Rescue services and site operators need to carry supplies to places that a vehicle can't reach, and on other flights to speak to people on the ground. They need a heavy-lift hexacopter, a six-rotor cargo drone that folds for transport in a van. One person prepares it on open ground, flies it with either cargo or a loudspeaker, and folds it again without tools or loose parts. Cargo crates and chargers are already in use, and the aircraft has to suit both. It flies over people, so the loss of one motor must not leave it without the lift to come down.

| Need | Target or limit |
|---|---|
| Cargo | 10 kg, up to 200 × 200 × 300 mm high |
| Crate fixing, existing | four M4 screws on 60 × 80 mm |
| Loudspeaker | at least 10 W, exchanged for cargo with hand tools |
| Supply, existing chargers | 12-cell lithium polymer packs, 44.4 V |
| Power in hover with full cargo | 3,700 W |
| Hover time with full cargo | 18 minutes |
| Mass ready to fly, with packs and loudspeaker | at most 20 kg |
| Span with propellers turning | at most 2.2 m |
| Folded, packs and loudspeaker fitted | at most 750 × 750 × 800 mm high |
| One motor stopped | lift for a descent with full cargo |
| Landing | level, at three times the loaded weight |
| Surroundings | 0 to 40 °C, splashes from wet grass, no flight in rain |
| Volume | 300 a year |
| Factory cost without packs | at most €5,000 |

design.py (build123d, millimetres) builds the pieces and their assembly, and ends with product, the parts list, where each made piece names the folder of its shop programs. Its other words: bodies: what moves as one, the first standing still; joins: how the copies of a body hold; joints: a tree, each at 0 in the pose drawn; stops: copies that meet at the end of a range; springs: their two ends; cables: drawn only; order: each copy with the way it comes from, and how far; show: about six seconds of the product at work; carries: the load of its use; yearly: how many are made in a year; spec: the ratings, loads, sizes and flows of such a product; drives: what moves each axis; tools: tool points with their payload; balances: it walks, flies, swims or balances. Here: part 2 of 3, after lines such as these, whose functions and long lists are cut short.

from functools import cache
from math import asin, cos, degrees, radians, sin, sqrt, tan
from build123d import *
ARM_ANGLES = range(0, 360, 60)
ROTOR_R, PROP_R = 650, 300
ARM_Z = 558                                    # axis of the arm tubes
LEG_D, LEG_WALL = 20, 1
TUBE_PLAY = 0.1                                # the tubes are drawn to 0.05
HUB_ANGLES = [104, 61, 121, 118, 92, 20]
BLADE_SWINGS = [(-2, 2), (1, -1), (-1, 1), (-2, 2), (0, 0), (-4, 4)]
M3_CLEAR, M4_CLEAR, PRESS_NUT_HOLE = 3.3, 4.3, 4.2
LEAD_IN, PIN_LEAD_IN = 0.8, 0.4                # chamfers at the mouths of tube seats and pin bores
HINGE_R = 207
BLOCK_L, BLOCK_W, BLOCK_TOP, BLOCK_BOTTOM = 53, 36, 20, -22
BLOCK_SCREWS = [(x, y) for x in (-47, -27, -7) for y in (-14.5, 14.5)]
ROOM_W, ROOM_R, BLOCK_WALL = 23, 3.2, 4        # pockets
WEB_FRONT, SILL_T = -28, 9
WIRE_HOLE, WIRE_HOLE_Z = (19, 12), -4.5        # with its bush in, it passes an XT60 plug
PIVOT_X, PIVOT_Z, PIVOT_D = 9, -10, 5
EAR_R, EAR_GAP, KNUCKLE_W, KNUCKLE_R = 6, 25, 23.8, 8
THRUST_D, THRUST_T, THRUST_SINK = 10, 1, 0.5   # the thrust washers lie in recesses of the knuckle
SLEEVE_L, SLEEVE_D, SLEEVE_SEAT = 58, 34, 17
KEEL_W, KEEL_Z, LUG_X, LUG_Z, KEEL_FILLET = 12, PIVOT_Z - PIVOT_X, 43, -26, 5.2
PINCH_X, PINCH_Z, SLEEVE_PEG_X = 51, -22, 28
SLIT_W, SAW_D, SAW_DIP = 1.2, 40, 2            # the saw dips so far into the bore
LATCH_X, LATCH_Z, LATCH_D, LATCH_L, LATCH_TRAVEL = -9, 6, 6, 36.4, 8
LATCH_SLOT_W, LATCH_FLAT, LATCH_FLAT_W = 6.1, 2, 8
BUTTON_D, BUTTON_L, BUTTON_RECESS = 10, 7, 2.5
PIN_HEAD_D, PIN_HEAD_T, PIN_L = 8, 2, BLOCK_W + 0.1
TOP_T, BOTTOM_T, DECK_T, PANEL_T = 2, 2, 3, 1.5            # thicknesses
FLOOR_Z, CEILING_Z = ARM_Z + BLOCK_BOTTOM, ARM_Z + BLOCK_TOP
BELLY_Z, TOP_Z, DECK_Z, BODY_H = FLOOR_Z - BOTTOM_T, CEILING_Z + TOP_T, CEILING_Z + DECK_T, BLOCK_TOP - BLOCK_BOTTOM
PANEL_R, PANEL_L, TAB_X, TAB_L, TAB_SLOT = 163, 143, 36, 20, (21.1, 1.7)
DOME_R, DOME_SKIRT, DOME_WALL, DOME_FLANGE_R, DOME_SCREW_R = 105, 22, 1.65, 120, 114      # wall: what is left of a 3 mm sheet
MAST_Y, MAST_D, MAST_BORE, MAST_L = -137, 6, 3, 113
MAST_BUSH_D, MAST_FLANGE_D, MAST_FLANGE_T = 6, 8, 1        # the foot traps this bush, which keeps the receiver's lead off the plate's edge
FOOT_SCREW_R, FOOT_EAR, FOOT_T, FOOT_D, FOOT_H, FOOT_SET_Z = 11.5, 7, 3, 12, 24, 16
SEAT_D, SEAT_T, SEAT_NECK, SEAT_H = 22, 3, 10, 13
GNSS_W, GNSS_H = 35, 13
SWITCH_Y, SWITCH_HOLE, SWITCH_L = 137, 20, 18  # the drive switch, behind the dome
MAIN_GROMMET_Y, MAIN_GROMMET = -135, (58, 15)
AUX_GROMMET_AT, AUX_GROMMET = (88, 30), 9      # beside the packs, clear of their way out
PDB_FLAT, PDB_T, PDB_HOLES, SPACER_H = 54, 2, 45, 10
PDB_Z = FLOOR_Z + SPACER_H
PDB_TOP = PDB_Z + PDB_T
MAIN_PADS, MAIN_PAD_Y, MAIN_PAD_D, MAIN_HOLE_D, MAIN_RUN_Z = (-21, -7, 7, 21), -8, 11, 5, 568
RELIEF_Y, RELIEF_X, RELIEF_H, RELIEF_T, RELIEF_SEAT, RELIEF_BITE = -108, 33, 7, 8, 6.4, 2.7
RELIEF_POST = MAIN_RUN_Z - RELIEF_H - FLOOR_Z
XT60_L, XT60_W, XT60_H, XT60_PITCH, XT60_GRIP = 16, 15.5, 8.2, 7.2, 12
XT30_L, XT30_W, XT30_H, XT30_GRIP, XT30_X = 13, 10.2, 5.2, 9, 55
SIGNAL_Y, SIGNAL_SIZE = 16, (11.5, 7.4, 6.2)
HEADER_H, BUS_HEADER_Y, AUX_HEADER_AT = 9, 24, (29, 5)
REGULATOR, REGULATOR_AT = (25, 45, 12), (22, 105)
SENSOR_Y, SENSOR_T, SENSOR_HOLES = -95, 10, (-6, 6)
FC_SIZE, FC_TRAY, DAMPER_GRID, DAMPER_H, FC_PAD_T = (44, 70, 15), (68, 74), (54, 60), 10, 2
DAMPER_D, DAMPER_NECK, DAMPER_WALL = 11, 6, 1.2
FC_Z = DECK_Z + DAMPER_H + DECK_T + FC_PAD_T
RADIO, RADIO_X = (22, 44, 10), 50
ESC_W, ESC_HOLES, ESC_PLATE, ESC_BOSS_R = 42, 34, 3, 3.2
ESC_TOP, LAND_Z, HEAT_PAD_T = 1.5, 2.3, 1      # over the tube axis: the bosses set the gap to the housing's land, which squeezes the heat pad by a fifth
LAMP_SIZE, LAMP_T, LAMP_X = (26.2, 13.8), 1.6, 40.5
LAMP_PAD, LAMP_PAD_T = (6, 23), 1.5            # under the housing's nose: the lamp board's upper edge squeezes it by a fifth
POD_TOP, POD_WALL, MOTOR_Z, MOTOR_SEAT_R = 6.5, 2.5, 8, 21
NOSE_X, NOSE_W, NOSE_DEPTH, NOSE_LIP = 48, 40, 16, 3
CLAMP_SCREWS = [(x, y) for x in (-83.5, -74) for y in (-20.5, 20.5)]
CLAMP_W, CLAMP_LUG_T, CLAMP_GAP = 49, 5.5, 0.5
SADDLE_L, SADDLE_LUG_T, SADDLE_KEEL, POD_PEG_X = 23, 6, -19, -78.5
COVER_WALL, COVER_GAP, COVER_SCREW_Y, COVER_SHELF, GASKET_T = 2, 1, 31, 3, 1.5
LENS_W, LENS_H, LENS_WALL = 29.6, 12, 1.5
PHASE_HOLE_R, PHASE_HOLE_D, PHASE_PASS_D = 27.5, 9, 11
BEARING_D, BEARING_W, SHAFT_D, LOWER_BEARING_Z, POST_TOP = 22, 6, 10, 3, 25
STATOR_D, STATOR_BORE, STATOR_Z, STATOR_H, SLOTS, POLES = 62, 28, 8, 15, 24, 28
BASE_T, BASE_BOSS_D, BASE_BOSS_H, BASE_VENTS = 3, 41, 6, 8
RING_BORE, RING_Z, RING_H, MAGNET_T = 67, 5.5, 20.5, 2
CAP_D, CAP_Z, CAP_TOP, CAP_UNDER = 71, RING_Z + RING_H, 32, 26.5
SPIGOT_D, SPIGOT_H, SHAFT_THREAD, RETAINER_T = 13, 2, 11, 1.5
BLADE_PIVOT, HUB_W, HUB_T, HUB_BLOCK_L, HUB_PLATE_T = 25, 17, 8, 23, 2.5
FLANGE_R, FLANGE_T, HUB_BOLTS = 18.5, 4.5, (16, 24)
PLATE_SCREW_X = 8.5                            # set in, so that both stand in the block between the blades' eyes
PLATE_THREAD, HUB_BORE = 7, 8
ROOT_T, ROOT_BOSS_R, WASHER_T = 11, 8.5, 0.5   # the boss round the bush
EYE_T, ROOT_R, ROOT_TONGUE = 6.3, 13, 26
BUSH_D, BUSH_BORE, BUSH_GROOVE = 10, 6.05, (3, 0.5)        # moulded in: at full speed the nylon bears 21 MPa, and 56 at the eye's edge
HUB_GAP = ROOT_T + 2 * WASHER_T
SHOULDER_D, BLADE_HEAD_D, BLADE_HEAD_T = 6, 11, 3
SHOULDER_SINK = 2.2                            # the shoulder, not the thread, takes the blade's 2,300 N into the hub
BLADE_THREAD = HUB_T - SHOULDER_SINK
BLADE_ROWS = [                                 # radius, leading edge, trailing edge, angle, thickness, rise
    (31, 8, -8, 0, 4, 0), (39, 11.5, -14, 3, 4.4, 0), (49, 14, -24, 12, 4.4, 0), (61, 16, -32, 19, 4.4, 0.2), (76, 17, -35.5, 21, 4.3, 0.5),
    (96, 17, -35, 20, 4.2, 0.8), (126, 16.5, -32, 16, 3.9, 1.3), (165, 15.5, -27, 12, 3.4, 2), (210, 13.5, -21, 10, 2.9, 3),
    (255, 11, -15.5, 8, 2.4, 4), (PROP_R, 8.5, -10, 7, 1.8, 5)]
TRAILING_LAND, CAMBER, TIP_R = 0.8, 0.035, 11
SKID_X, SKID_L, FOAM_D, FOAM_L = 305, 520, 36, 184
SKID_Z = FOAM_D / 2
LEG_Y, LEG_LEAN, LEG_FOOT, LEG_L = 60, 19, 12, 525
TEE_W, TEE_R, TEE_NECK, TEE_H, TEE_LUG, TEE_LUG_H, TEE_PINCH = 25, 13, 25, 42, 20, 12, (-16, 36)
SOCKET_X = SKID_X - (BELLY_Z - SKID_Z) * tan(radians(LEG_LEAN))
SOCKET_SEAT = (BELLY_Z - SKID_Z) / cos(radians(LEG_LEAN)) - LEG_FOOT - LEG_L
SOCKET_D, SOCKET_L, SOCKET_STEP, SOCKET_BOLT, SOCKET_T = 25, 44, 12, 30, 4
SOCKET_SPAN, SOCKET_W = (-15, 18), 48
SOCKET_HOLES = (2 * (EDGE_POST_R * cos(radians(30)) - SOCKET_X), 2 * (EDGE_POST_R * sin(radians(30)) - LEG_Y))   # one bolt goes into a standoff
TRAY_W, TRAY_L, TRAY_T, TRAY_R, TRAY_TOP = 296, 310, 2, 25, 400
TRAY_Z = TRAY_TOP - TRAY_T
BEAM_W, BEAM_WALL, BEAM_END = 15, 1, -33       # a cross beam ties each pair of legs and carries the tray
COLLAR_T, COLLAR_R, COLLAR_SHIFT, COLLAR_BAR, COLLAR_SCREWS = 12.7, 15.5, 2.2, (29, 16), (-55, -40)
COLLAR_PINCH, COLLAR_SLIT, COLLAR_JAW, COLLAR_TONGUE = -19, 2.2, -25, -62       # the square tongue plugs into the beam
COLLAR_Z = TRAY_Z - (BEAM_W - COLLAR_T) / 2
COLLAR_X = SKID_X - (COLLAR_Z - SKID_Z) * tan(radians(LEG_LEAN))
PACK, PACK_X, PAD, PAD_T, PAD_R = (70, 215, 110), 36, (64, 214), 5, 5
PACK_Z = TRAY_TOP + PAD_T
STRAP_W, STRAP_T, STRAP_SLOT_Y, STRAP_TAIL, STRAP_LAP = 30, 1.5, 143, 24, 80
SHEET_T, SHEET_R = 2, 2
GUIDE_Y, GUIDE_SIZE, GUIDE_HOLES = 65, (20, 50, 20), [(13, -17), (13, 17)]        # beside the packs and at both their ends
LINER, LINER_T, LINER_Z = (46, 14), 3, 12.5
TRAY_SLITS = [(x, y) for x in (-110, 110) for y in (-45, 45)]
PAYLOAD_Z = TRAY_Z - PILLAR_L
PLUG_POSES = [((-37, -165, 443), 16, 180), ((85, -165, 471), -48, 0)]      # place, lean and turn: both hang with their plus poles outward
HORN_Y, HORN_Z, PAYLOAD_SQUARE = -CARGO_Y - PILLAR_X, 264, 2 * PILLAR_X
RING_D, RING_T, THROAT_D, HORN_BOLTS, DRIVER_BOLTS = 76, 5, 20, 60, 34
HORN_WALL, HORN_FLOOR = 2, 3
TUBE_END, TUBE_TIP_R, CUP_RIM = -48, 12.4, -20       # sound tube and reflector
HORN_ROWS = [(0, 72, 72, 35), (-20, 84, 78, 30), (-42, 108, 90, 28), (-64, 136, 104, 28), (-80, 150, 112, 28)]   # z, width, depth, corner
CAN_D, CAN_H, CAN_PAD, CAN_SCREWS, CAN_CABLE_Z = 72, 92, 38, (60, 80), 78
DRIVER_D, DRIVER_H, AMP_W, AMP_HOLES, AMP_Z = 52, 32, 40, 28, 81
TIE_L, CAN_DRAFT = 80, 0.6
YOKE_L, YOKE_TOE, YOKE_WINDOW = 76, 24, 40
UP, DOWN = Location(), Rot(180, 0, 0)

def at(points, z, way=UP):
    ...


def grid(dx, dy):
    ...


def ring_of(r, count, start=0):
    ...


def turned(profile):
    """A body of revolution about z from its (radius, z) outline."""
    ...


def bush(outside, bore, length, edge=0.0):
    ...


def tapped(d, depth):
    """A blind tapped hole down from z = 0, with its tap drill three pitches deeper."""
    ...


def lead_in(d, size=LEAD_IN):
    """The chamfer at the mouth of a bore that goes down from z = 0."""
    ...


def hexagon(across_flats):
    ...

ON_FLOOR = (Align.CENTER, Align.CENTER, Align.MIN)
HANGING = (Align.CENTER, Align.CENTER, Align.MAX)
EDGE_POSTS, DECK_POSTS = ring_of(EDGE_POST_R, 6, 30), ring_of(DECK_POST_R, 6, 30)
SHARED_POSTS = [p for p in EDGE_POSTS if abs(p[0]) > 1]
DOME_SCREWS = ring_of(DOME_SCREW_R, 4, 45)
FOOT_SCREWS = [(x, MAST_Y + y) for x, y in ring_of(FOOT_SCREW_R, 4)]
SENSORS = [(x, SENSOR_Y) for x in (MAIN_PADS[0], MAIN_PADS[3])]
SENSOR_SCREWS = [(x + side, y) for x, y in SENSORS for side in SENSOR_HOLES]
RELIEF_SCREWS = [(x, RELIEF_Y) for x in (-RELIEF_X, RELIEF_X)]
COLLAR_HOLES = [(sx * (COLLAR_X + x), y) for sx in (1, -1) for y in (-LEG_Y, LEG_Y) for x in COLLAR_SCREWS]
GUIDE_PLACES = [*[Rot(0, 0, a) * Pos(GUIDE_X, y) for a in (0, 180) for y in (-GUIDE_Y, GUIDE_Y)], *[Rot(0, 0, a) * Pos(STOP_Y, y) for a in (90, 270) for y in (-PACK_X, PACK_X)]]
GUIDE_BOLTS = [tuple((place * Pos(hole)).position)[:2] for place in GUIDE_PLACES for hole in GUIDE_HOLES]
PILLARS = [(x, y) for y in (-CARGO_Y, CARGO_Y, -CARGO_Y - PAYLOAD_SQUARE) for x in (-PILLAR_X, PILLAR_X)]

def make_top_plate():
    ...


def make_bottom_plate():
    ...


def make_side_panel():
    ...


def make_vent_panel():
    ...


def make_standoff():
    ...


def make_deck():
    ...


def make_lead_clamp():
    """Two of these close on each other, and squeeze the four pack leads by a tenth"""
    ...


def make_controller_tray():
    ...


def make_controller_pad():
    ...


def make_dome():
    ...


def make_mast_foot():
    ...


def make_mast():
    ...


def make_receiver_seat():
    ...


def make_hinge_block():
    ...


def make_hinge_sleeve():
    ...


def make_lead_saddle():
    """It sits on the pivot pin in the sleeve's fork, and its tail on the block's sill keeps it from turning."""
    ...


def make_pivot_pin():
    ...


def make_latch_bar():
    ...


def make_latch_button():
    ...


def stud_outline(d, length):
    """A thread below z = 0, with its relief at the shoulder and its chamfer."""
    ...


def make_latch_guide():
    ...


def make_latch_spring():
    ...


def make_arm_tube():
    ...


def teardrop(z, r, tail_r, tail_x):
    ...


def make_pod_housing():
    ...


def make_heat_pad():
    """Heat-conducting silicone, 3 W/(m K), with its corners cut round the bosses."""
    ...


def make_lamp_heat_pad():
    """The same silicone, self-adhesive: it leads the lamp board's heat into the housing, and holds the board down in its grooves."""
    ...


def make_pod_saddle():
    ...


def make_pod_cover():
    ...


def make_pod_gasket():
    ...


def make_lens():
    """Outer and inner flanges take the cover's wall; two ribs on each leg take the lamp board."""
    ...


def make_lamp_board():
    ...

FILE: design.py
SLEEVE_BORE, BEARING_SPAN = SHAFT_D + 0.1, POST_TOP - LOWER_BEARING_Z - 2 * BEARING_W


def make_bearing_spacer():
    """It takes the end screw's force from one inner ring to the other, past the balls."""
    return bush(SPIGOT_D, SLEEVE_BORE, BEARING_SPAN)


def make_retainer():
    return bush(SPIGOT_D, M4_CLEAR, RETAINER_T)


def make_stator():
    with BuildPart() as p:
        with BuildSketch():
            Circle(STATOR_D / 2)
            Circle(STATOR_D / 2 - 1.5, mode=Mode.SUBTRACT)
            with PolarLocations(STATOR_D / 2, SLOTS, 180 / SLOTS):
                Rectangle(6, 1.8, mode=Mode.SUBTRACT)
            with PolarLocations(STATOR_D / 2 - 7, SLOTS):
                Rectangle(12, 2.6)
            Circle(STATOR_BORE / 2 + 5)
            Circle(STATOR_BORE / 2, mode=Mode.SUBTRACT)
        extrude(amount=STATOR_H)
        with BuildPart(mode=Mode.PRIVATE) as coil:
            with BuildSketch(Plane.YZ.offset(BASE_BOSS_D / 2 + 1)):
                with Locations((0, STATOR_H / 2)):
                    SlotOverall(STATOR_H + 5, 5.2, rotation=90)
            extrude(amount=7.5)
        with PolarLocations(0, SLOTS):
            add(coil.part)
    return p.part


def make_magnet_ring():
    outside = RING_BORE / 2 - 0.03
    with BuildPart() as p:
        with BuildSketch():
            Circle(outside)
            Circle(outside - MAGNET_T, mode=Mode.SUBTRACT)
        extrude(amount=STATOR_H + 2)
        with BuildSketch(Plane.XY.offset(1.5)):
            with PolarLocations(outside, POLES):
                Rectangle(3 * MAGNET_T, 1.2)
        extrude(amount=STATOR_H + 2, mode=Mode.SUBTRACT)
    return p.part


# ================================================================ propeller
PIVOTS, PLATE_SCREWS = ring_of(BLADE_PIVOT, 2), ring_of(PLATE_SCREW_X, 2)


def make_blade_hub():
    with BuildPart() as p:
        with BuildSketch() as s:
            SlotCenterToCenter(2 * BLADE_PIVOT, HUB_W)
            Circle(FLANGE_R)
            fillet([v for v in s.vertices() if abs(abs(v.Y) - HUB_W / 2) < 0.01 and abs(v.X) < FLANGE_R], 4.2)
        extrude(amount=FLANGE_T)
        with BuildSketch():
            SlotCenterToCenter(2 * BLADE_PIVOT, HUB_W)
        extrude(amount=HUB_T)
        with BuildSketch(Plane.XY.offset(HUB_T)):
            RectangleRounded(HUB_BLOCK_L, HUB_W, 1)
        extrude(amount=HUB_GAP)
        with Locations(DOWN):
            CounterBoreHole(HUB_BORE / 2, (SPIGOT_D + 0.05) / 2, SPIGOT_H + 0.5)
        with Locations(*grid(*HUB_BOLTS)):
            Hole(M3_CLEAR / 2)
        with Locations(*at(PLATE_SCREWS, HUB_T + HUB_GAP)):
            add(tapped(3, PLATE_THREAD), mode=Mode.SUBTRACT)
        with Locations(*at(PIVOTS, HUB_T)):
            CounterBoreHole(2, SHOULDER_D / 2, SHOULDER_SINK)
    return p.part


def make_hub_plate():
    with BuildPart() as p:
        with BuildSketch():
            SlotCenterToCenter(2 * BLADE_PIVOT, HUB_W)
        extrude(amount=HUB_PLATE_T)
        with Locations(*PLATE_SCREWS):
            Hole(M3_CLEAR / 2)
        with Locations(*PIVOTS):
            Hole(SHOULDER_D / 2)
    return p.part


SHOULDER_L, SHOULDER_R, BLADE_KEY = SHOULDER_SINK + HUB_GAP + HUB_PLATE_T + 0.1, SHOULDER_D / 2 - 0.02, 3
BLADE_SCREW_TOP = SHOULDER_L + BLADE_HEAD_T
BLADE_SCREW_HEAD = [(SHOULDER_R, 0), (SHOULDER_R, SHOULDER_L), (BLADE_HEAD_D / 2, SHOULDER_L), (BLADE_HEAD_D / 2, BLADE_SCREW_TOP - 1), (BLADE_HEAD_D / 2 - 1, BLADE_SCREW_TOP)]


def make_blade_screw():
    with BuildPart() as p:
        add(turned([(0, -BLADE_THREAD), *stud_outline(4, BLADE_THREAD), *BLADE_SCREW_HEAD, (0, BLADE_SCREW_TOP)]))
        extrude(Pos(0, 0, BLADE_SCREW_TOP) * hexagon(BLADE_KEY), -BLADE_HEAD_T, mode=Mode.SUBTRACT)
        with Locations((0, 0, BLADE_SCREW_TOP)):
            Hole(BLADE_KEY / 2 - 0.025, BLADE_HEAD_T + 1)
    return p.part


def camber_point(row, share):
    """(y, z) of the mean line, at that share of the chord from the leading edge."""
    _, lead, trail, angle, _, rise = row
    y = lead + (trail - lead) * share
    return y, rise + y * tan(radians(angle)) + 4 * CAMBER * (lead - trail) * share * (1 - share) * min(angle / 7, 1)


def airfoil(row):
    """A four-digit section about the mean line, from the trailing edge round the nose and back."""
    points = []
    for k in range(-7, 8):
        c = (k / 7) ** 2
        half = 5 * row[4] * (0.2969 * sqrt(c) - 0.126 * c - 0.3516 * c ** 2 + 0.2843 * c ** 3 - 0.1036 * c ** 4) + TRAILING_LAND / 2 * c * c
        y, z = camber_point(row, c)
        points.append((y, z + (half if k > 0 else -half)))
    with BuildSketch(Plane.YZ.offset(row[0] - BLADE_PIVOT)) as s:
        with BuildLine():
            add(Edge.make_spline(points, parameters=list(range(len(points)))))
            Line(points[-1], points[0])
        make_face()
    return s.sketch


BUSH_OUTSIDE = [(BUSH_D / 2, ROOT_T / 2), (BUSH_D / 2, BUSH_GROOVE[0] / 2), (BUSH_D / 2 - BUSH_GROOVE[1], BUSH_GROOVE[0] / 2)]
BUSH_OUTSIDE += [(r, -z) for r, z in reversed(BUSH_OUTSIDE)]
BUSH_INSIDE = [(BUSH_BORE / 2 + 0.3, ROOT_T / 2), (BUSH_BORE / 2, ROOT_T / 2 - 0.3), (BUSH_BORE / 2, 0.3 - ROOT_T / 2), (BUSH_BORE / 2 + 0.3, -ROOT_T / 2)]


def make_root_bush():
    """Its groove and knurl key it in the blade."""
    return turned([*BUSH_OUTSIDE, *reversed(BUSH_INSIDE)])


@cache
def blade_outside():
    with BuildPart() as p:
        loft([airfoil(row) for row in BLADE_ROWS])
        tip = (PROP_R - BLADE_PIVOT - TIP_R - 0.5, (BLADE_ROWS[-1][1] + BLADE_ROWS[-1][2]) / 2)
        with BuildSketch():
            with Locations((tip[0] + 3, tip[1])):
                Rectangle(2 * TIP_R, 4 * TIP_R, align=(Align.MIN, Align.CENTER))
            with Locations(tip):
                Circle(TIP_R, mode=Mode.SUBTRACT)
        extrude(amount=TIP_R, both=True, mode=Mode.SUBTRACT)
        with BuildPart(mode=Mode.PRIVATE) as root:     # the eye, and a tongue that slopes from it into the blade
            extrude(teardrop(0, ROOT_R, 4, -ROOT_TONGUE), EYE_T / 2, taper=1.5)
            with BuildSketch(Plane.XZ):
                Polygon((-ROOT_R, EYE_T / 2), (-ROOT_TONGUE - 5, 1.2), (-ROOT_TONGUE - 5, EYE_T), (-ROOT_R, EYE_T), align=None)
            extrude(amount=2 * ROOT_R, both=True, mode=Mode.SUBTRACT)
            with Locations((0, 0, EYE_T / 2)):
                Cone(ROOT_BOSS_R, ROOT_BOSS_R - 0.5, (ROOT_T - EYE_T) / 2, align=ON_FLOOR)
            mirror(about=Plane.XY)
        add(root.part.rotate(Axis.Z, 180))
    return p.part


@cache
def make_blade_ccw():
    """Blades are weighed and paired to 0.1 g; each propeller and each bell is then balanced on a mandrel, by sanding."""
    with BuildPart() as p:
        add(blade_outside())
        add(turned([(0, ROOT_T / 2), *BUSH_OUTSIDE, (0, -ROOT_T / 2)]), mode=Mode.SUBTRACT)
    return p.part


def make_blade_cw():
    with BuildPart() as p:
        add(make_blade_ccw().mirror(Plane.XZ))
    return p.part


# ================================================================ landing gear and tray
SOCKET_AXIS = Plane(origin=(0, 0, 0), x_dir=(0, 1, 0), z_dir=(sin(radians(LEG_LEAN)), 0, -cos(radians(LEG_LEAN))))


def make_leg_socket():
    with BuildPart() as p:
        with BuildSketch():
            with Locations((sum(SOCKET_SPAN) / 2, 0)):
                RectangleRounded(SOCKET_SPAN[1] - SOCKET_SPAN[0], SOCKET_W, 5)
        extrude(amount=-SOCKET_T)
        with BuildPart() as pedestal:
            with Locations((sum(SOCKET_SPAN) / 2, 0)):
                Box(SOCKET_SPAN[1] - SOCKET_SPAN[0], SOCKET_D + 2, SOCKET_L, align=HANGING)
            split(bisect_by=SOCKET_AXIS.offset(SOCKET_STEP), keep=Keep.BOTTOM)
        with BuildSketch(SOCKET_AXIS.offset(SOCKET_STEP)):
            Circle(SOCKET_D / 2)
        extrude(amount=SOCKET_L - SOCKET_STEP)
        with BuildSketch(SOCKET_AXIS.offset(SOCKET_SEAT)):
            Circle((LEG_D + TUBE_PLAY) / 2)
        extrude(amount=SOCKET_L, mode=Mode.SUBTRACT)
        with Locations(SOCKET_AXIS.offset(SOCKET_L)):
            add(lead_in(LEG_D + TUBE_PLAY), mode=Mode.SUBTRACT)
        with Locations(*grid(*SOCKET_HOLES)):
            Hole(M3_CLEAR / 2)
        with Locations(SOCKET_AXIS.z_dir * SOCKET_BOLT):
            Cylinder(M3_CLEAR / 2, SOCKET_W, rotation=(90, 0, 0), mode=Mode.SUBTRACT)
    return p.part


LEG_BOLT_Z = LEG_L + SOCKET_SEAT - SOCKET_BOLT


def make_leg():
    with BuildPart() as p:
        add(bush(LEG_D, LEG_D - 2 * LEG_WALL, LEG_L))
        with Locations((0, 0, LEG_BOLT_Z)):
            Cylinder(M3_CLEAR / 2, 2 * LEG_D, rotation=(90, 0, 0), mode=Mode.SUBTRACT)
    return p.part


def make_skid():
    with BuildPart() as p:
        with BuildSketch(Plane.XZ):
            Circle(LEG_D / 2)
            Circle(LEG_D / 2 - LEG_WALL, mode=Mode.SUBTRACT)
        extrude(amount=SKID_L / 2, both=True)
        with Locations((0, -LEG_Y, 0), (0, LEG_Y, 0)):
            Cylinder(M3_CLEAR / 2, 2 * LEG_D, rotation=(0, 90, 0), mode=Mode.SUBTRACT)
    return p.part


TEE_SLIT_Z = TEE_H - 8


def make_tee():
    with BuildPart() as p:
        with BuildSketch(Plane.XZ):
            Circle(TEE_R)
            Rectangle(2 * TEE_R, TEE_R, align=(Align.CENTER, Align.MIN))
            Circle((LEG_D + TUBE_PLAY) / 2, mode=Mode.SUBTRACT)
        extrude(amount=TEE_W / 2 + 0.5, both=True)
        with BuildSketch(Plane.XY.offset(TEE_R)) as neck:
            Circle(TEE_NECK / 2)
            Rectangle(TEE_LUG, KEEL_W - 2, align=(Align.MAX, Align.CENTER))
            fillet([v for v in neck.vertices() if abs(abs(v.Y) - KEEL_W / 2 + 1) < 0.01 and v.X > -TEE_LUG], 3.2)
        extrude(amount=TEE_H - TEE_R)
        with BuildSketch(Plane.XZ) as under:
            Polygon((-TEE_R, 0), (-TEE_R, TEE_H - TEE_LUG_H), (-2 * TEE_LUG, TEE_H - TEE_LUG_H), (-2 * TEE_LUG, 0), align=None)
            fillet(under.vertices().group_by(Axis.Y)[-1].sort_by(Axis.X)[-1], 4.2)
        extrude(amount=TEE_W, both=True, mode=Mode.SUBTRACT)
        with Locations((0, 0, LEG_FOOT)):
            Cylinder((LEG_D + TUBE_PLAY) / 2, TEE_H, align=ON_FLOOR, mode=Mode.SUBTRACT)
        with Locations(Pos(0, 0, TEE_H), *[Rot(a, 0, 0) * Pos(0, 0, TEE_W / 2 + 0.5) for a in (-90, 90)]):
            add(lead_in(LEG_D + TUBE_PLAY), mode=Mode.SUBTRACT)
        with BuildSketch(Plane.XZ):
            with Locations((SAW_DIP - LEG_D / 2 - SAW_D / 2, TEE_SLIT_Z + SAW_D / 2)):
                SlotCenterToCenter(SAW_D, SAW_D, rotation=90)
        extrude(amount=SLIT_W / 2, both=True, mode=Mode.SUBTRACT)
        with BuildSketch(Plane.XZ):
            with Locations(TEE_PINCH):
                Circle(1.5)
        extrude(amount=TEE_W, both=True, mode=Mode.SUBTRACT)
        with BuildSketch(Plane.XZ):
            with Locations(TEE_PINCH):
                Circle(M3_CLEAR / 2)
        extrude(amount=TEE_W, mode=Mode.SUBTRACT)
        Cylinder(M3_CLEAR / 2, 4 * TEE_R, rotation=(0, 90, 0), mode=Mode.SUBTRACT)
    return p.part


def make_foam_sleeve():
    return bush(FOAM_D, LEG_D, FOAM_L)


def collar_mouth(z, grow):
    """Where the leg's bore meets a level face, grown by that much."""
    r = (LEG_D + TUBE_PLAY) / 2
    with BuildSketch(Plane.XY.offset(z)) as s:
        with Locations((-z * tan(radians(LEG_LEAN)), 0)):
            Ellipse(r / cos(radians(LEG_LEAN)) + grow, r + grow)
    return s.sketch


def make_tray_clamp():
    bar, wide, narrow = -COLLAR_BAR[0], COLLAR_BAR[1] / 2, COLLAR_T / 2
    half = [(0, wide), (bar, wide), (bar - 3, narrow), (COLLAR_TONGUE + 2, narrow), (COLLAR_TONGUE, narrow - 1)]
    with BuildPart() as p:
        with BuildSketch() as s:
            with Locations((COLLAR_SHIFT, 0)):
                Circle(COLLAR_R)
            Polygon(*half, *[(x, -y) for x, y in reversed(half)], align=None)
            fillet([v for v in s.vertices() if v.X == bar - 3 or abs((Vector(v) - Vector(COLLAR_SHIFT, 0)).length - COLLAR_R) < 0.01 and abs(v.Y) > 1], 3.2)
            for end in ((0, 0), (COLLAR_JAW, -COLLAR_R)):          # the slit frees one jaw
                SlotCenterPoint((Vector(end) + Vector(COLLAR_JAW, 0)) / 2, end, COLLAR_SLIT, mode=Mode.SUBTRACT)
        extrude(amount=-COLLAR_T)
        with BuildSketch(SOCKET_AXIS):
            Circle((LEG_D + TUBE_PLAY) / 2)
        extrude(amount=2 * COLLAR_T, both=True, mode=Mode.SUBTRACT)
        for z, inward in ((0, -1), (-COLLAR_T, 1)):
            loft([collar_mouth(z, LEAD_IN), Pos(0, 0, 2 * inward * LEAD_IN) * collar_mouth(z, -LEAD_IN)], ruled=True, mode=Mode.SUBTRACT)
        with Locations(*[(x, 0) for x in COLLAR_SCREWS]):
            Hole(M3_CLEAR / 2)
        with BuildSketch(Plane.XZ):
            with Locations((COLLAR_PINCH, -COLLAR_T / 2)):
                Circle(1.5)
        extrude(amount=COLLAR_R, both=True, mode=Mode.SUBTRACT)
        with BuildSketch(Plane.XZ):
            with Locations((COLLAR_PINCH, -COLLAR_T / 2)):
                Circle(M3_CLEAR / 2)
        extrude(amount=COLLAR_R, mode=Mode.SUBTRACT)
    return p.part


BEAM_L, BEAM_HOLES = 2 * (COLLAR_X + BEAM_END), [side * (COLLAR_X + x) for side in (-1, 1) for x in COLLAR_SCREWS]


def make_cross_beam():
    with BuildPart() as p:
        with BuildSketch(Plane.YZ):
            Rectangle(BEAM_W, BEAM_W)
            Rectangle(BEAM_W - 2 * BEAM_WALL, BEAM_W - 2 * BEAM_WALL, mode=Mode.SUBTRACT)
        extrude(amount=BEAM_L / 2, both=True)
        with Locations(*[(x, 0) for x in BEAM_HOLES]):
            Hole(M3_CLEAR / 2)
    return p.part


def make_tray():
    with BuildPart() as p:
        with BuildSketch():
            RectangleRounded(TRAY_W, TRAY_L, TRAY_R)
            with Locations(*TRAY_SLITS):
                SlotOverall(50, 5, rotation=90, mode=Mode.SUBTRACT)
            with Locations(*grid(2 * PACK_X, 2 * STRAP_SLOT_Y)):
                SlotCenterToCenter(STRAP_W, 5, mode=Mode.SUBTRACT)
            with Locations(AUX_GROMMET_AT):
                Circle(AUX_GROMMET / 2, mode=Mode.SUBTRACT)
        extrude(amount=TRAY_T)
        with Locations(*COLLAR_HOLES):
            Hole(PRESS_NUT_HOLE / 2)
        with Locations(*GUIDE_BOLTS):
            Hole(M3_CLEAR / 2)
        with Locations(*PILLARS):
            Hole(M4_CLEAR / 2)
    return p.part


PAD_HOLES, PAD_HOLE_D = [(x - PACK_X, y) for x, y in PILLARS if x > 0], 9


def make_pack_pad():
    with BuildPart() as p:
        with BuildSketch():
            RectangleRounded(*PAD, PAD_R)
            with Locations(*PAD_HOLES):
                Circle(PAD_HOLE_D / 2, mode=Mode.SUBTRACT)
        extrude(amount=PAD_T)
    return p.part


def make_pack_guide():
    toe, length, height = GUIDE_SIZE
    with BuildPart() as p:
        with BuildSketch(Plane.XZ) as s:
            Polygon((0, 0), (toe, 0), (toe, SHEET_T), (SHEET_T, SHEET_T), (SHEET_T, height), (0, height), align=None)
            fillet([v for v in s.vertices() if v.X == 0 and v.Y == 0], SHEET_R + SHEET_T)
            fillet([v for v in s.vertices() if v.X == SHEET_T and v.Y == SHEET_T], SHEET_R)
        extrude(amount=length / 2, both=True)
        fillet([*p.edges().filter_by(Axis.X).group_by(Axis.Z)[-1], *p.edges().filter_by(Axis.Z).group_by(Axis.X)[-1]], 4)
        with Locations(*GUIDE_HOLES):
            Hole(M3_CLEAR / 2)
    return p.part


def make_guide_liner():
    with BuildPart() as p:
        with BuildSketch():
            RectangleRounded(*LINER, 2)
        extrude(amount=LINER_T)
    return p.part


# ================================================================ loudspeaker
def make_horn_ring():
    with BuildPart() as p:
        with Locations((0, 0, -RING_T)):
            add(bush(RING_D, THROAT_D, RING_T, 1))
        with Locations(*ring_of(HORN_BOLTS / 2, 4, 45), *ring_of(DRIVER_BOLTS / 2, 2)):
            Hole(M3_CLEAR / 2)
    return p.part


def horn_section(z, width, depth, corner, inset):
    with BuildSketch(Plane.XY.offset(z)) as s:
        RectangleRounded(width - 2 * inset, depth - 2 * inset, corner - inset)
    return s.sketch


@cache
def horn_outside():
    with BuildPart() as p:
        loft([horn_section(*row, 0) for row in HORN_ROWS])
        with Locations(*ring_of(DRIVER_BOLTS / 2, 2)):     # room for the driver's screw heads
            Hole(3.1, 1.8)
    return p.part


@cache
def horn_room():
    """The bell's hollow, the bore of the sound tube that stands in it, and the screw holes."""
    throat = THROAT_D / 2
    with BuildPart() as p:
        loft([horn_section(*row, HORN_WALL + 0.2) for row in HORN_ROWS])
        split(bisect_by=Plane.XY.offset(-HORN_FLOOR), keep=Keep.BOTTOM)
        add(turned([(0, 0), (TUBE_TIP_R + 0.5, 0), (TUBE_TIP_R, TUBE_END), (0, TUBE_END)]), mode=Mode.SUBTRACT)
        add(turned([(0, 0), (throat, 0), (throat + 0.9, TUBE_END), (0, TUBE_END)]))
        with Locations(*ring_of(HORN_BOLTS / 2, 4, 45)):
            Cylinder(M3_CLEAR / 2, HORN_FLOOR, align=HANGING)
    return p.part


def make_horn():
    with BuildPart() as p:
        add(horn_outside())
        add(horn_room(), mode=Mode.SUBTRACT)
    return p.part


def reflector_outside():
    return turned([(0, CUP_RIM), (23.5, CUP_RIM), (22, -52), (14, -64), (6, -65.3), (0, -62)])


def reflector_room():
    """Three ribs take the end of the sound tube."""
    with BuildPart() as rib:
        with BuildSketch(Plane.XY.offset(CUP_RIM - 3)):
            with Locations((TUBE_TIP_R + 0.35, 0)):
                Rectangle(12, 1.1, align=(Align.MIN, Align.CENTER))
        extrude(amount=-42, taper=-0.6)
        with BuildSketch(Plane.XY.offset(TUBE_END)):
            with Locations((TUBE_TIP_R - 1.6, 0)):
                Rectangle(3, 1.1, align=(Align.MIN, Align.CENTER))
        extrude(amount=-17, taper=-0.6)
    with BuildPart() as p:
        add(turned([(0, CUP_RIM), (21.7, CUP_RIM), (20.3, -51.4), (13, -62.3), (6.3, -63.4), (0, -60)]))
        with PolarLocations(0, 3, 90):
            add(rib.part, mode=Mode.SUBTRACT)
    return p.part


def make_reflector():
    with BuildPart() as p:
        add(reflector_outside())
        add(reflector_room(), mode=Mode.SUBTRACT)
    return p.part


def can_body(inset):
    with BuildPart() as p:
        with BuildSketch():
            Circle(CAN_D / 2 - inset)
        extrude(amount=CAN_H - inset, taper=CAN_DRAFT)
        fillet(p.edges().sort_by(Axis.Z)[-1], 5 - inset)
    return p.part


@cache
def can_outside():
    with BuildPart() as p:
        add(can_body(0))
        with BuildSketch(Plane.YZ):
            with Locations((0, sum(CAN_SCREWS) / 2)):
                SlotCenterToCenter(CAN_SCREWS[1] - CAN_SCREWS[0], 10, rotation=90)
        extrude(amount=CAN_PAD, both=True)
    return p.part


@cache
def can_room():
    """The hollow, less the cored bosses for the tie rods and the amplifier."""
    with BuildPart() as p:
        add(can_body(HORN_WALL))
        for places, z, outside, bore in ((ring_of(HORN_BOLTS / 2, 4, 45), TIE_L, 8.4, 4), (grid(AMP_HOLES, AMP_HOLES), AMP_Z, 5.8, 2.3)):
            with BuildSketch(Plane.XY.offset(z)):
                with Locations(*places):
                    Circle(outside / 2)
            extrude(amount=CAN_H - z, taper=-1, mode=Mode.SUBTRACT)
            with Locations(*[(x, y, z) for x, y in places]):
                Cone(bore / 2, bore / 2 - 0.1, CAN_H - HORN_WALL - z, align=ON_FLOOR)
    return p.part


def side_pins():
    with BuildPart() as p:
        with Locations(*[(0, 0, z) for z in CAN_SCREWS]):
            Cylinder(2.5, 2 * CAN_PAD, rotation=(0, 90, 0))
    return p.part


def make_speaker_can():
    with BuildPart() as p:
        add(can_outside())
        add([can_room(), side_pins()], mode=Mode.SUBTRACT)
        with Locations((0, CAN_D / 2, CAN_CABLE_Z)):
            Cylinder(2.5, 10, rotation=(90, 0, 0), mode=Mode.SUBTRACT)
    return p.part


YOKE_HOLES = [PAYLOAD_Z - HORN_Z - z for z in CAN_SCREWS]  # below the pillars
YOKE_H, YOKE_SHOULDER = YOKE_HOLES[0] + 10, 14


def make_yoke():
    outer = CAN_PAD + SHEET_T
    with BuildPart() as p:
        with BuildSketch(Plane.XZ):
            RectangleRounded(2 * outer, 3 * YOKE_H, SHEET_R + SHEET_T, align=(Align.CENTER, Align.MAX))
            with Locations((0, -SHEET_T)):
                RectangleRounded(2 * CAN_PAD, 3 * YOKE_H, SHEET_R, align=(Align.CENTER, Align.MAX), mode=Mode.SUBTRACT)
        extrude(amount=YOKE_L / 2, both=True)
        with BuildSketch(Plane.YZ) as legs:
            half = [(YOKE_L / 2, 0), (YOKE_L / 2, -YOKE_SHOULDER), (YOKE_TOE / 2, -YOKE_H)]
            Polygon(*half, *[(-y, z) for y, z in reversed(half)], align=None)
            fillet([v for v in legs.vertices() if v.Y < 0], 5)
            with Locations(*[(0, -z) for z in YOKE_HOLES]):
                Circle(M4_CLEAR / 2 + 0.1, mode=Mode.SUBTRACT)
        extrude(amount=outer, both=True, mode=Mode.INTERSECT)
        with Locations(*grid(PAYLOAD_SQUARE, PAYLOAD_SQUARE)):
            Hole(M4_CLEAR / 2 + 0.1, SHEET_T)
        Hole(YOKE_WINDOW / 2, SHEET_T)
    return p.part


# ================================================================ distribution board and bought units
def make_distribution_board():
    with BuildPart() as p:
        with BuildSketch() as s:
            RegularPolygon(PDB_FLAT, 6, major_radius=False, rotation=30)
            fillet(s.vertices(), 3)
        extrude(amount=PDB_T)
        with Locations(*grid(PDB_HOLES, PDB_HOLES)):
            Hole(1.6)
        with Locations(*[(x, MAIN_PAD_Y) for x in MAIN_PADS]):         # for the 8 AWG leads
            Hole(MAIN_HOLE_D / 2)
        with PolarLocations(PDB_FLAT - XT60_L, 6), GridLocations(0, XT60_PITCH, 1, 2):     # for the pins of the XT60PW sockets
            Hole(1.35)
    return p.part


def case(size, corner, edge=1.0):
    with BuildPart() as p:
        with BuildSketch():
            RectangleRounded(size[0], size[1], corner)
        extrude(amount=size[2])
        chamfer(p.edges().group_by(Axis.Z)[-1], edge)
    return p.part


def make_speed_controller():
    with BuildPart() as p:
        with BuildSketch():
            RectangleRounded(ESC_W, ESC_W, 4)
        extrude(amount=-ESC_PLATE)
        with Locations(*grid(ESC_HOLES, ESC_HOLES)):
            Hole(M3_CLEAR / 2)
        with Locations((0, 0, -ESC_PLATE)):                # potted bridge, terminals and capacitors
            Box(ESC_W, 26, 5, align=HANGING)
            with Locations((-ESC_W / 2 + 3, 0), (ESC_W / 2 - 3, 0)):
                Box(6, 26, 10, align=HANGING)
            with Locations((0, -17, -4.5), (0, 17, -4.5)):
                Cylinder(5, 20, rotation=(0, 90, 0))
            with GridLocations(9, 12, 3, 2):
                Box(6, 8, 7, align=HANGING)
    return p.part


def make_flight_controller():
    with BuildPart() as p:
        add(case(FC_SIZE, 4, 1.5))
        with Locations(*[(x, y, FC_SIZE[2] / 2) for x, y in grid(18, FC_SIZE[1])], *[(x, 0, FC_SIZE[2] / 2) for x in (-FC_SIZE[0] / 2, FC_SIZE[0] / 2)]):
            Box(9, 9, 4.5, mode=Mode.SUBTRACT)
    return p.part


def make_regulator():
    with BuildPart() as p:
        add(case(REGULATOR, 2))
        with Locations((0, 12, REGULATOR[2])), GridLocations(4, 0, 5, 1):
            Box(2, 14, 6, mode=Mode.SUBTRACT)
    return p.part


def make_drive_switch():
    """A rocker under a sealing cap; its lip snaps in under the top plate."""
    hole = SWITCH_HOLE / 2
    return turned([(0, -SWITCH_L), (hole - 1.5, -SWITCH_L), (hole - 1.5, -TOP_T - 1.3), (hole - 0.2, -TOP_T - 1.3), (hole + 0.4, -TOP_T), (hole, -TOP_T), (hole, 0),
                   (hole + 1.5, 0), (hole + 1.5, 1.5), (hole - 1, 2), (hole - 2, 5), (0, 6)])


def make_current_sensor():
    eye = MAIN_RUN_Z - FLOOR_Z
    with BuildPart() as p:
        with BuildSketch(Plane.XZ):
            Rectangle(19, eye + 8, align=(Align.CENTER, Align.MIN))
            with Locations((0, eye)):
                Circle(4.5, mode=Mode.SUBTRACT)
        extrude(amount=SENSOR_T / 2, both=True)
        with Locations(*[(x, 0) for x in SENSOR_HOLES]):
            Cylinder(1.5, 7, align=ON_FLOOR, mode=Mode.SUBTRACT)
    return p.part


def keyed(width, height):
    """The face of an XT plug: two cut corners key it."""
    with BuildSketch() as s:
        Rectangle(width, height)
        chamfer(s.vertices().group_by(Axis.X)[0], height / 4)
    return s.sketch


def plug_shell(width, height, length, depth):
    with BuildPart() as p:
        extrude(keyed(width, height), length)
        extrude(keyed(width - 2, height - 2), depth, mode=Mode.SUBTRACT)
    return p.part


def plug_nose(width, height, length, depth):
    with BuildPart() as p:
        extrude(keyed(width, height), -length)
        extrude(keyed(width - 1.94, height - 1.94), depth - 0.5)
        with Locations(*[(0, y, -z) for y in (-height / 2, height / 2) for z in (3, 5.5, 8)]):
            Box(width / 2, 1, 1.2, mode=Mode.SUBTRACT)
    return p.part


def header(length, width, height):
    with BuildPart() as p:
        Box(length, width, height, align=ON_FLOOR)
    return p.part


def make_pack():
    with BuildPart() as p:
        Box(*PACK, align=ON_FLOOR)
        fillet(p.edges(), 4)
    return p.part


def make_strap():
    """Tight over the pack; each end goes down through the tray, round its edge and back onto itself. The spare length hangs in front."""
    h, edge = STRAP_T / 2, TRAY_L / 2
    top, corner, under = PACK_Z + PACK[2] + h - TRAY_TOP, PACK[1] / 2, -TRAY_T - h - 0.05
    shoulder, foot = Vector(corner + h, top - 2.5), Vector(STRAP_SLOT_Y, 3)
    along, layer = (foot - shoulder).normalized(), Vector(STRAP_T - 0.1, 0)
    lap = [shoulder + along * (5 + STRAP_LAP) + layer, shoulder + along * 5 + layer]
    side = [(0, top), (corner - 2.5, top), shoulder, foot, (STRAP_SLOT_Y, under), (edge + h + 0.05, under), (edge + h + 0.05, 1), *lap]
    tail = [lap[1], lap[1] + layer, (edge + 3, 1), (edge + 3, -STRAP_TAIL)]
    with BuildPart() as p:
        with BuildSketch(Plane.YZ):
            for way, points in ((1, side), (-1, side), (-1, tail)):
                points = [Vector(way * q.X, q.Y) for q in map(Vector, points)]
                for a, b in zip(points, points[1:]):
                    SlotCenterPoint((a + b) / 2, b, STRAP_T)
        extrude(amount=STRAP_W / 2, both=True)
    return p.part


def grommet(length, width, plate):
    def outline(grow):
        with BuildSketch() as s:
            SlotOverall(length + 2 * grow, width + 2 * grow) if length > width else Circle(width / 2 + grow)
        return s.sketch
    with BuildPart() as p:
        extrude(outline(0), plate)
        extrude(outline(1.2), -1.5)
        extrude(Pos(0, 0, plate) * outline(1.2), 1.5)
        extrude(outline(-2.4), 2 * plate, both=True, mode=Mode.SUBTRACT)
    return p.part


def make_damper():
    neck, lip, bore, h = DAMPER_NECK / 2, DAMPER_NECK / 2 + 1, DAMPER_NECK / 2 - DAMPER_WALL, DAMPER_H / 2
    end = h + DECK_T + 1.5
    with BuildPart() as p:
        with BuildSketch(Plane.XZ):
            with BuildLine():
                for side in (-1, 1):
                    Polyline(*[(r, side * z) for r, z in ((lip, h), (neck, h), (neck, h + DECK_T), (lip, h + DECK_T), (neck, end), (bore, end), (bore, h - DAMPER_WALL), (neck, h - DAMPER_WALL))])
                ThreePointArc((lip, -h), (DAMPER_D / 2, 0), (lip, h))
                ThreePointArc((neck, DAMPER_WALL - h), (DAMPER_D / 2 - DAMPER_WALL, 0), (neck, h - DAMPER_WALL))
            make_face()
        revolve(axis=Axis.Z)
    return p.part

def make_skid_plug():
    bore = LEG_D / 2 - LEG_WALL
    return turned([(0, -14), (bore - 1, -14), (bore + 0.2, -12), (bore + 0.2, -9), (bore - 0.5, -9), (bore + 0.2, -6), (bore + 0.2, -3), (bore, -3), (bore, 0),
                   (LEG_D / 2, 0), (LEG_D / 2, 2), (LEG_D / 2 - 1, 3), (0, 3)])


def make_driver():
    with BuildPart() as p:
        add(turned([(THROAT_D / 2 - 2, 0), (DRIVER_D / 2, 0), (DRIVER_D / 2, 12), (DRIVER_D / 2 - 3, 12), (DRIVER_D / 2 - 3, DRIVER_H - 3), (DRIVER_D / 2 - 6, DRIVER_H), (0, DRIVER_H), (0, 6), (THROAT_D / 2 - 2, 4)]))
        with Locations(*ring_of(DRIVER_BOLTS / 2, 2)):
            Cylinder(1.5, 7, align=ON_FLOOR, mode=Mode.SUBTRACT)
    return p.part


def make_amplifier():
    with BuildPart() as p:
        with BuildSketch():
            RectangleRounded(AMP_W, AMP_W, 7)
        extrude(amount=-1.6)
        with Locations(*grid(AMP_HOLES, AMP_HOLES)):
            Hole(1.6)
        Box(20, 20, 12, align=HANGING)
        with Locations((0, AMP_W / 2 - 4)):
            Box(10, 8, 8, align=HANGING)
    return p.part


# ================================================================ standard parts
@cache
def cap_screw(d, length):                      # ISO 4762
    head, key = {3: (5.5, 2.5), 4: (7, 3)}[d]
    with BuildPart() as p:
        add(turned([(0, -length), (d / 2 - 0.35, -length), (d / 2, 0.35 - length), (d / 2, 0), (head / 2, 0), (head / 2, d - 0.3), (head / 2 - 0.3, d), (0, d)]))
        extrude(Pos(0, 0, d) * hexagon(key), -0.55 * d, mode=Mode.SUBTRACT)
    return p.part


@cache
def button_screw(d, length):                   # ISO 7380
    head, high, key = {3: (5.7, 1.65, 2), 4: (7.6, 2.2, 2.5)}[d]
    with BuildPart() as p:
        with BuildSketch(Plane.XZ):
            with BuildLine():
                Polyline((0.6 * key, high), (0, high), (0, -length), (d / 2 - 0.35, -length), (d / 2, 0.35 - length), (d / 2, 0), (head / 2, 0), (head / 2, 0.15 * high))
                RadiusArc((head / 2, 0.15 * high), (0.6 * key, high), -0.55 * head)
            make_face()
        revolve(axis=Axis.Z)
        extrude(Pos(0, 0, high) * hexagon(key), -0.6 * high, mode=Mode.SUBTRACT)
    return p.part


def make_sunk_screw():                         # ISO 10642 M4 x 12
    with BuildPart() as p:
        add(turned([(0, -12), (1.6, -12), (2, -11.6), (2, -2.48), (4.48, 0), (0, 0)]))
        extrude(hexagon(2.5), -1.7, mode=Mode.SUBTRACT)
    return p.part


@cache
def lock_nut(d):                               # ISO 10511
    flats, body, high = {3: (5.5, 2.4, 4), 4: (7, 3.2, 5)}[d]
    with BuildPart() as p:
        extrude(hexagon(flats), body)
        Cylinder(0.47 * flats, high, align=ON_FLOOR)
        Cylinder(d / 2, 3 * high, mode=Mode.SUBTRACT)
    return p.part


def make_press_nut():
    return turned([(1.5, -0.9), (PRESS_NUT_HOLE / 2, -0.9), (PRESS_NUT_HOLE / 2, 0), (3.15, 0), (3.15, 1.5), (1.5, 1.5)])


def make_set_screw():
    with BuildPart() as p:
        Cylinder(1.5, 4, align=HANGING)
        extrude(hexagon(1.5), -1.5, mode=Mode.SUBTRACT)
    return p.part


def make_tapping_screw():
    return turned([(0, -9.5), (0.3, -9.5), (1.45, -7.2), (1.45, 0), (2.75, 0), (2.75, 1.3), (1.8, 2.4), (0, 2.4)])


def insert(d, length):
    return turned([(d / 2, 0), (d / 2 + 0.5, 0), (d / 2 + 0.5, -length), (d / 2, -length)])


def make_tie_rod():
    with BuildPart() as p:
        extrude(hexagon(5), TIE_L)
        Cylinder(1.5, TIE_L + 6, align=ON_FLOOR)
        Cylinder(1.5, 8, align=ON_FLOOR, mode=Mode.SUBTRACT)
    return p.part


def cable_bush(hole, bore, length, flange):
    return turned([(bore / 2, -1), (flange / 2, -1), (flange / 2, 0), (hole / 2, 0), (hole / 2, length),
                   (hole / 2 + 0.4, length), (hole / 2 - 0.2, length + 1.3), (bore / 2, length + 1.3)])


def make_mast_bush():
    bore, shank, flange = 1.6, MAST_BUSH_D / 2, MAST_FLANGE_D / 2
    return turned([(bore, -TOP_T), (shank, -TOP_T), (shank, 0), (flange, 0), (flange, MAST_FLANGE_T), (bore, MAST_FLANGE_T)])


def make_lead_bush():
    """Flange and lips are on its long sides."""
    wide, high = WIRE_HOLE
    with BuildPart() as p:
        with BuildSketch(Plane.XY.offset(-1)):
            RectangleRounded(wide, high, ROOM_R)
        extrude(amount=BLOCK_WALL + 2.3)
        with Locations((0, 0, -1)):
            Box(wide - 2 * ROOM_R, high + 2, 1, align=ON_FLOOR)
        with BuildSketch(Plane.YZ):
            Polygon((-high / 2 - 0.4, BLOCK_WALL), (high / 2 + 0.4, BLOCK_WALL), (high / 2 - 0.2, BLOCK_WALL + 1.3), (0.2 - high / 2, BLOCK_WALL + 1.3), align=None)
        extrude(amount=wide / 2 - ROOM_R, both=True)
        with BuildSketch():
            RectangleRounded(wide - 2, high - 2, ROOM_R - 1)
        extrude(amount=2 * BLOCK_WALL, both=True, mode=Mode.SUBTRACT)
    return p.part


def hexagon_spacer(length, d=3):
    with BuildPart() as p:
        extrude(hexagon({3: 5.5, 4: 7}[d]), length)
        Cylinder(d / 2, 3 * length, mode=Mode.SUBTRACT)
    return p.part


# ================================================================ where everything sits
TO_PLUS_Y, TO_MINUS_Y, TO_PLUS_X, TO_MINUS_X = Rot(-90, 0, 0), Rot(90, 0, 0), Rot(0, 90, 0), Rot(0, -90, 0)
ARMS = [Rot(0, 0, a) for a in ARM_ANGLES]
HINGES = [arm * Pos(HINGE_R, 0, ARM_Z) for arm in ARMS]
PODS = [arm * Pos(ROTOR_R, 0, ARM_Z) for arm in ARMS]
MOTORS = [pod * Pos(0, 0, MOTOR_Z) for pod in PODS]
BELLS = [motor * Rot(0, 0, hub - a) for motor, hub, a in zip(MOTORS, HUB_ANGLES, ARM_ANGLES)]
HUBS = [bell * Pos(0, 0, CAP_TOP) for bell in BELLS]
ROOTS = [hub * Rot(0, 0, 180 * k) * Pos(BLADE_PIVOT, 0, HUB_T) * Rot(0, 0, swing[k]) for hub, swing in zip(HUBS, BLADE_SWINGS) for k in (0, 1)]
PANELS = [Rot(0, 0, a) * Pos(0, -PANEL_R + PANEL_T / 2, FLOOR_Z + BODY_H / 2) * TO_MINUS_Y for a in ARM_ANGLES]
SIDES = [Rot(0, 0, 0), Rot(0, 0, 180)]
LEGS = [side * Pos(SKID_X, y, SKID_Z) * Rot(0, -LEG_LEAN, 0) for side in SIDES for y in (-LEG_Y, LEG_Y)]
SKIDS = [side * Pos(SKID_X, 0, SKID_Z) * Rot(0, -LEG_LEAN, 0) for side in SIDES]
SKID_ENDS = [skid * way for skid in SKIDS for way in (TO_MINUS_Y, TO_PLUS_Y)]
SOCKETS = [side * Pos(SOCKET_X, y, BELLY_Z) for side in SIDES for y in (-LEG_Y, LEG_Y)]
COLLARS = [side * Pos(COLLAR_X, y, COLLAR_Z) for side in SIDES for y in (-LEG_Y, LEG_Y)]
GUIDES = [Pos(0, 0, TRAY_TOP) * place for place in GUIDE_PLACES]
PACKS = at([(-PACK_X, 0), (PACK_X, 0)], PACK_Z)
HORN = Pos(0, HORN_Y, HORN_Z)
PLUGS = [Pos(place) * Rot(0, lean, 0) * Rot(0, 0, turn) for place, lean, turn in PLUG_POSES]
XT60S = [arm * Pos(PDB_FLAT, 0, PDB_TOP + XT60_H / 2) * TO_MINUS_X * Rot(0, 0, 90) for arm in ARMS]
XT30 = Pos(XT30_X, AUX_GROMMET_AT[1], TRAY_Z - XT30_H / 2) * TO_PLUS_X * Rot(0, 0, 90)
MAST_Z = TOP_Z + FOOT_T
SEAT_Z = MAST_Z + MAST_L - SEAT_H + SEAT_T


def each(frames, *places):
    return [frame * place for frame in frames for place in places]


def copies(piece, places):
    return [piece.moved(place) for place in places]


if __name__ == "__main__":
    m3x8, nut3, press_nut, spacer_screw = button_screw(3, 8), lock_nut(3), make_press_nut(), button_screw(3, 6)
    inner_ring, outer_ring = bush(13.8, SHAFT_D, BEARING_W), bush(BEARING_D, 14.2, BEARING_W, 0.3)
    bearing_places = each(MOTORS, Pos(0, 0, LOWER_BEARING_Z), Pos(0, 0, POST_TOP - BEARING_W))
    blade_z, m4x8 = Pos(0, 0, HUB_GAP / 2), button_screw(4, 8)
    assembly = Compound(children=[
        Pos(0, 0, BELLY_Z) * make_bottom_plate(),  # Bottom plate-1
        Pos(0, 0, CEILING_Z) * make_top_plate(),  # Top plate-1
        PANELS[0] * make_vent_panel(),  # Vent panel-1
        *copies(make_side_panel(), PANELS[1:]),  # Side panel
        *copies(make_standoff(), at(EDGE_POSTS + DECK_POSTS, FLOOR_Z)),  # Standoff
        *copies(m3x8, at(EDGE_POSTS, TOP_Z) + at(DECK_POSTS, DECK_Z)),  # Upper standoff screw
        *copies(m3x8, at([p for p in EDGE_POSTS if p not in SHARED_POSTS] + DECK_POSTS, BELLY_Z, DOWN)),  # Lower standoff screw
        Pos(0, 0, TOP_Z) * make_dome(),  # Dome-1
        *copies(press_nut, at(DOME_SCREWS, CEILING_Z, DOWN)),  # Dome nut
        *copies(bush(7, 3.2, WASHER_T), at(DOME_SCREWS, TOP_Z + DOME_WALL)),  # Dome washer
        *copies(cap_screw(3, 8), at(DOME_SCREWS, TOP_Z + DOME_WALL + WASHER_T)),  # Dome screw
        Pos(0, MAST_Y, TOP_Z) * make_mast_bush(),  # Mast bush-1
        Pos(0, MAST_Y, TOP_Z) * make_mast_foot(),  # Mast foot-1
        *copies(button_screw(3, 10), at(FOOT_SCREWS, MAST_Z)),  # Mast foot screw
        *copies(nut3, at(FOOT_SCREWS, CEILING_Z, DOWN)),  # Mast foot nut
        Pos(0, MAST_Y, MAST_Z) * make_mast(),  # Mast-1
        Pos(0, MAST_Y - MAST_D / 2 - 4, TOP_Z + FOOT_SET_Z) * TO_MINUS_Y * make_set_screw(),  # Mast set screw-1
        Pos(0, MAST_Y, SEAT_Z) * make_receiver_seat(),  # Receiver seat-1
        Pos(0, MAST_Y, SEAT_Z + SEAT_H) * case((GNSS_W, GNSS_W, GNSS_H), 3, 1.5),  # Satellite receiver-1
        Pos(0, SWITCH_Y, TOP_Z) * make_drive_switch(),  # Drive switch-1

        Pos(0, 0, CEILING_Z) * make_deck(),  # Deck-1
        *copies(make_damper(), at(grid(*DAMPER_GRID), DECK_Z + DAMPER_H / 2)),  # Damper
        Pos(0, 0, DECK_Z + DAMPER_H) * make_controller_tray(),  # Controller tray-1
        Pos(0, 0, FC_Z - FC_PAD_T) * make_controller_pad(),  # Controller pad-1
        Pos(0, 0, FC_Z) * make_flight_controller(),  # Flight controller-1
        Pos(-RADIO_X, 0, DECK_Z) * case(RADIO, 2),  # Command receiver-1
        Pos(RADIO_X, 0, DECK_Z) * case(RADIO, 2),  # Telemetry radio-1
        Pos(0, 0, PDB_Z) * make_distribution_board(),  # Distribution board-1
        *copies(hexagon_spacer(SPACER_H), at(grid(PDB_HOLES, PDB_HOLES), FLOOR_Z)),  # Board spacer
        *copies(spacer_screw, at(grid(PDB_HOLES, PDB_HOLES), BELLY_Z, DOWN) + at(grid(PDB_HOLES, PDB_HOLES), PDB_TOP)),  # Board screw
        *copies(plug_shell(XT60_W, XT60_H, XT60_L, 8), XT60S),  # Arm socket
        *copies(plug_nose(XT60_W, XT60_H, XT60_GRIP, 8), XT60S),  # Arm plug
        *copies(header(*SIGNAL_SIZE), each(ARMS, Pos(PDB_FLAT - SIGNAL_SIZE[0] / 2, SIGNAL_Y, PDB_TOP))),  # Signal connector
        Pos(0, BUS_HEADER_Y, PDB_TOP) * header(22.4, 5.8, HEADER_H),  # Bus connector-1
        *copies(header(7.4, 5.8, HEADER_H), at([(s * AUX_HEADER_AT[0], AUX_HEADER_AT[1]) for s in (-1, 1)], PDB_TOP)),  # Regulator connector
        Pos(-REGULATOR_AT[0], REGULATOR_AT[1], FLOOR_Z) * make_regulator(),  # Avionics regulator-1
        Pos(*REGULATOR_AT, FLOOR_Z) * make_regulator(),  # Payload regulator-1
        *copies(make_current_sensor(), at(SENSORS, FLOOR_Z)),  # Current sensor
        *copies(m3x8, at(SENSOR_SCREWS, BELLY_Z, DOWN)),  # Sensor screw
        Pos(0, MAIN_GROMMET_Y, BELLY_Z) * grommet(*MAIN_GROMMET, BOTTOM_T),  # Main grommet-1
        Pos(*AUX_GROMMET_AT, BELLY_Z) * grommet(AUX_GROMMET, AUX_GROMMET, BOTTOM_T),  # Body grommet-1
        *copies(hexagon_spacer(RELIEF_POST), at(RELIEF_SCREWS, FLOOR_Z)),  # Lead clamp spacer
        *copies(m3x8, at(RELIEF_SCREWS, BELLY_Z, DOWN)),  # Lead clamp foot screw
        *copies(make_lead_clamp(), [Pos(0, RELIEF_Y, MAIN_RUN_Z) * way * Pos(0, 0, -RELIEF_T / 2) for way in (TO_PLUS_Y, TO_MINUS_Y)]),  # Lead clamp
        *copies(button_screw(3, 20), at(RELIEF_SCREWS, MAIN_RUN_Z + RELIEF_H)),  # Lead clamp screw

        *copies(make_hinge_block(), HINGES),  # Hinge block
        *copies(m3x8, each(HINGES, *at(BLOCK_SCREWS, BLOCK_TOP + TOP_T))),  # Upper hinge screw
        *copies(m3x8, each(HINGES, *at(BLOCK_SCREWS, BLOCK_BOTTOM - BOTTOM_T, DOWN))),  # Lower hinge screw
        *copies(make_lead_bush(), each(HINGES, *[Pos(x, 0, WIRE_HOLE_Z) * TO_PLUS_X * Rot(0, 0, 90) for x in (-BLOCK_L, WEB_FRONT - BLOCK_WALL)])),  # Cable bush
        *copies(make_pivot_pin(), each(HINGES, Pos(PIVOT_X, -BLOCK_W / 2, PIVOT_Z) * TO_PLUS_Y)),  # Pivot pin
        *copies(make_lead_saddle(), each(HINGES, TO_MINUS_Y)),  # Lead saddle
        *copies(bush(THRUST_D, 5.3, THRUST_T), each(HINGES, *[Pos(PIVOT_X, 0, PIVOT_Z) * way * Pos(0, 0, KNUCKLE_W / 2 - THRUST_SINK) for way in (TO_MINUS_Y, TO_PLUS_Y)])),  # Thrust washer
        *copies(bush(7, 3.2, WASHER_T), each(HINGES, Pos(PIVOT_X, PIN_L - BLOCK_W / 2, PIVOT_Z) * TO_PLUS_Y)),  # Pivot washer
        *copies(spacer_screw, each(HINGES, Pos(PIVOT_X, PIN_L - BLOCK_W / 2 + WASHER_T, PIVOT_Z) * TO_PLUS_Y)),  # Pivot screw
        *copies(make_latch_bar(), each(HINGES, Pos(LATCH_X, 0, LATCH_Z) * TO_PLUS_Y)),  # Latch bar
        *copies(make_latch_guide(), each(HINGES, Pos(LATCH_X - LATCH_FLAT, 0, LATCH_Z) * TO_MINUS_X)),  # Latch guide
        *copies(make_latch_spring(), each(HINGES, Pos(WEB_FRONT, 0, LATCH_Z) * TO_PLUS_X)),  # Latch spring
        *copies(make_latch_button(), each(HINGES, *[Pos(LATCH_X, 0, LATCH_Z) * way * Pos(0, 0, LATCH_L / 2) for way in (TO_MINUS_Y, TO_PLUS_Y)])),  # Latch button
        *copies(button_screw(3, 10), each(HINGES, *[Pos(LATCH_X, 0, LATCH_Z) * way * Pos(0, 0, LATCH_L / 2 + BUTTON_L - BUTTON_RECESS) for way in (TO_MINUS_Y, TO_PLUS_Y)])),  # Button screw
        *copies(make_hinge_sleeve(), HINGES),  # Hinge sleeve
        *copies(cap_screw(3, 12), each(HINGES, Pos(PINCH_X, -KEEL_W / 2, PINCH_Z) * TO_MINUS_Y)),  # Sleeve pinch screw
        *copies(spacer_screw, each(HINGES, Pos(SLEEVE_PEG_X, 0, KEEL_Z) * DOWN)),  # Sleeve locating screw
        *copies(make_arm_tube(), each(HINGES, Pos(SLEEVE_SEAT, 0, 0))),  # Arm tube

        *copies(make_pod_housing(), PODS),  # Pod housing
        *copies(make_pod_saddle(), PODS),  # Pod saddle
        *copies(cap_screw(3, 12), each(PODS, *at(CLAMP_SCREWS, CLAMP_LUG_T))),  # Pod clamp screw
        *copies(spacer_screw, each(PODS, Pos(POD_PEG_X, 0, SADDLE_KEEL) * DOWN)),  # Pod locating screw
        *copies(make_pod_gasket(), each(PODS, Pos(0, 0, -GASKET_T))),  # Pod gasket
        *copies(make_pod_cover(), each(PODS, Pos(0, 0, -COVER_GAP))),  # Pod cover
        *copies(cap_screw(3, 10), each(PODS, *at([(0, -COVER_SCREW_Y), (0, COVER_SCREW_Y)], -COVER_GAP - COVER_SHELF, DOWN))),  # Cover screw
        *copies(make_lens(), each(PODS, Pos(0, 0, -COVER_GAP - LENS_H))),  # Lens
        *copies(make_lamp_board(), each(PODS, Pos(LAMP_X, 0, COVER_WALL - COVER_GAP - NOSE_DEPTH + LAMP_SIZE[1] / 2) * TO_PLUS_X * Rot(0, 0, 90))),  # Lamp board
        *copies(make_heat_pad(), each(PODS, Pos(0, 0, LAND_Z - HEAT_PAD_T))),  # Heat pad
        *copies(make_lamp_heat_pad(), each(PODS, Pos(LAMP_X + LAMP_T / 2, 0, -LAMP_PAD_T))),  # Lamp heat pad
        *copies(make_speed_controller(), each(PODS, Pos(0, 0, ESC_TOP))),  # Speed controller
        *copies(m3x8, each(PODS, *at(grid(ESC_HOLES, ESC_HOLES), ESC_TOP - ESC_PLATE, DOWN))),  # Controller screw
        *copies(cable_bush(PHASE_HOLE_D, 8, BASE_T, 11), each(MOTORS, Pos(-PHASE_HOLE_R, 0, 0))),  # Phase bush
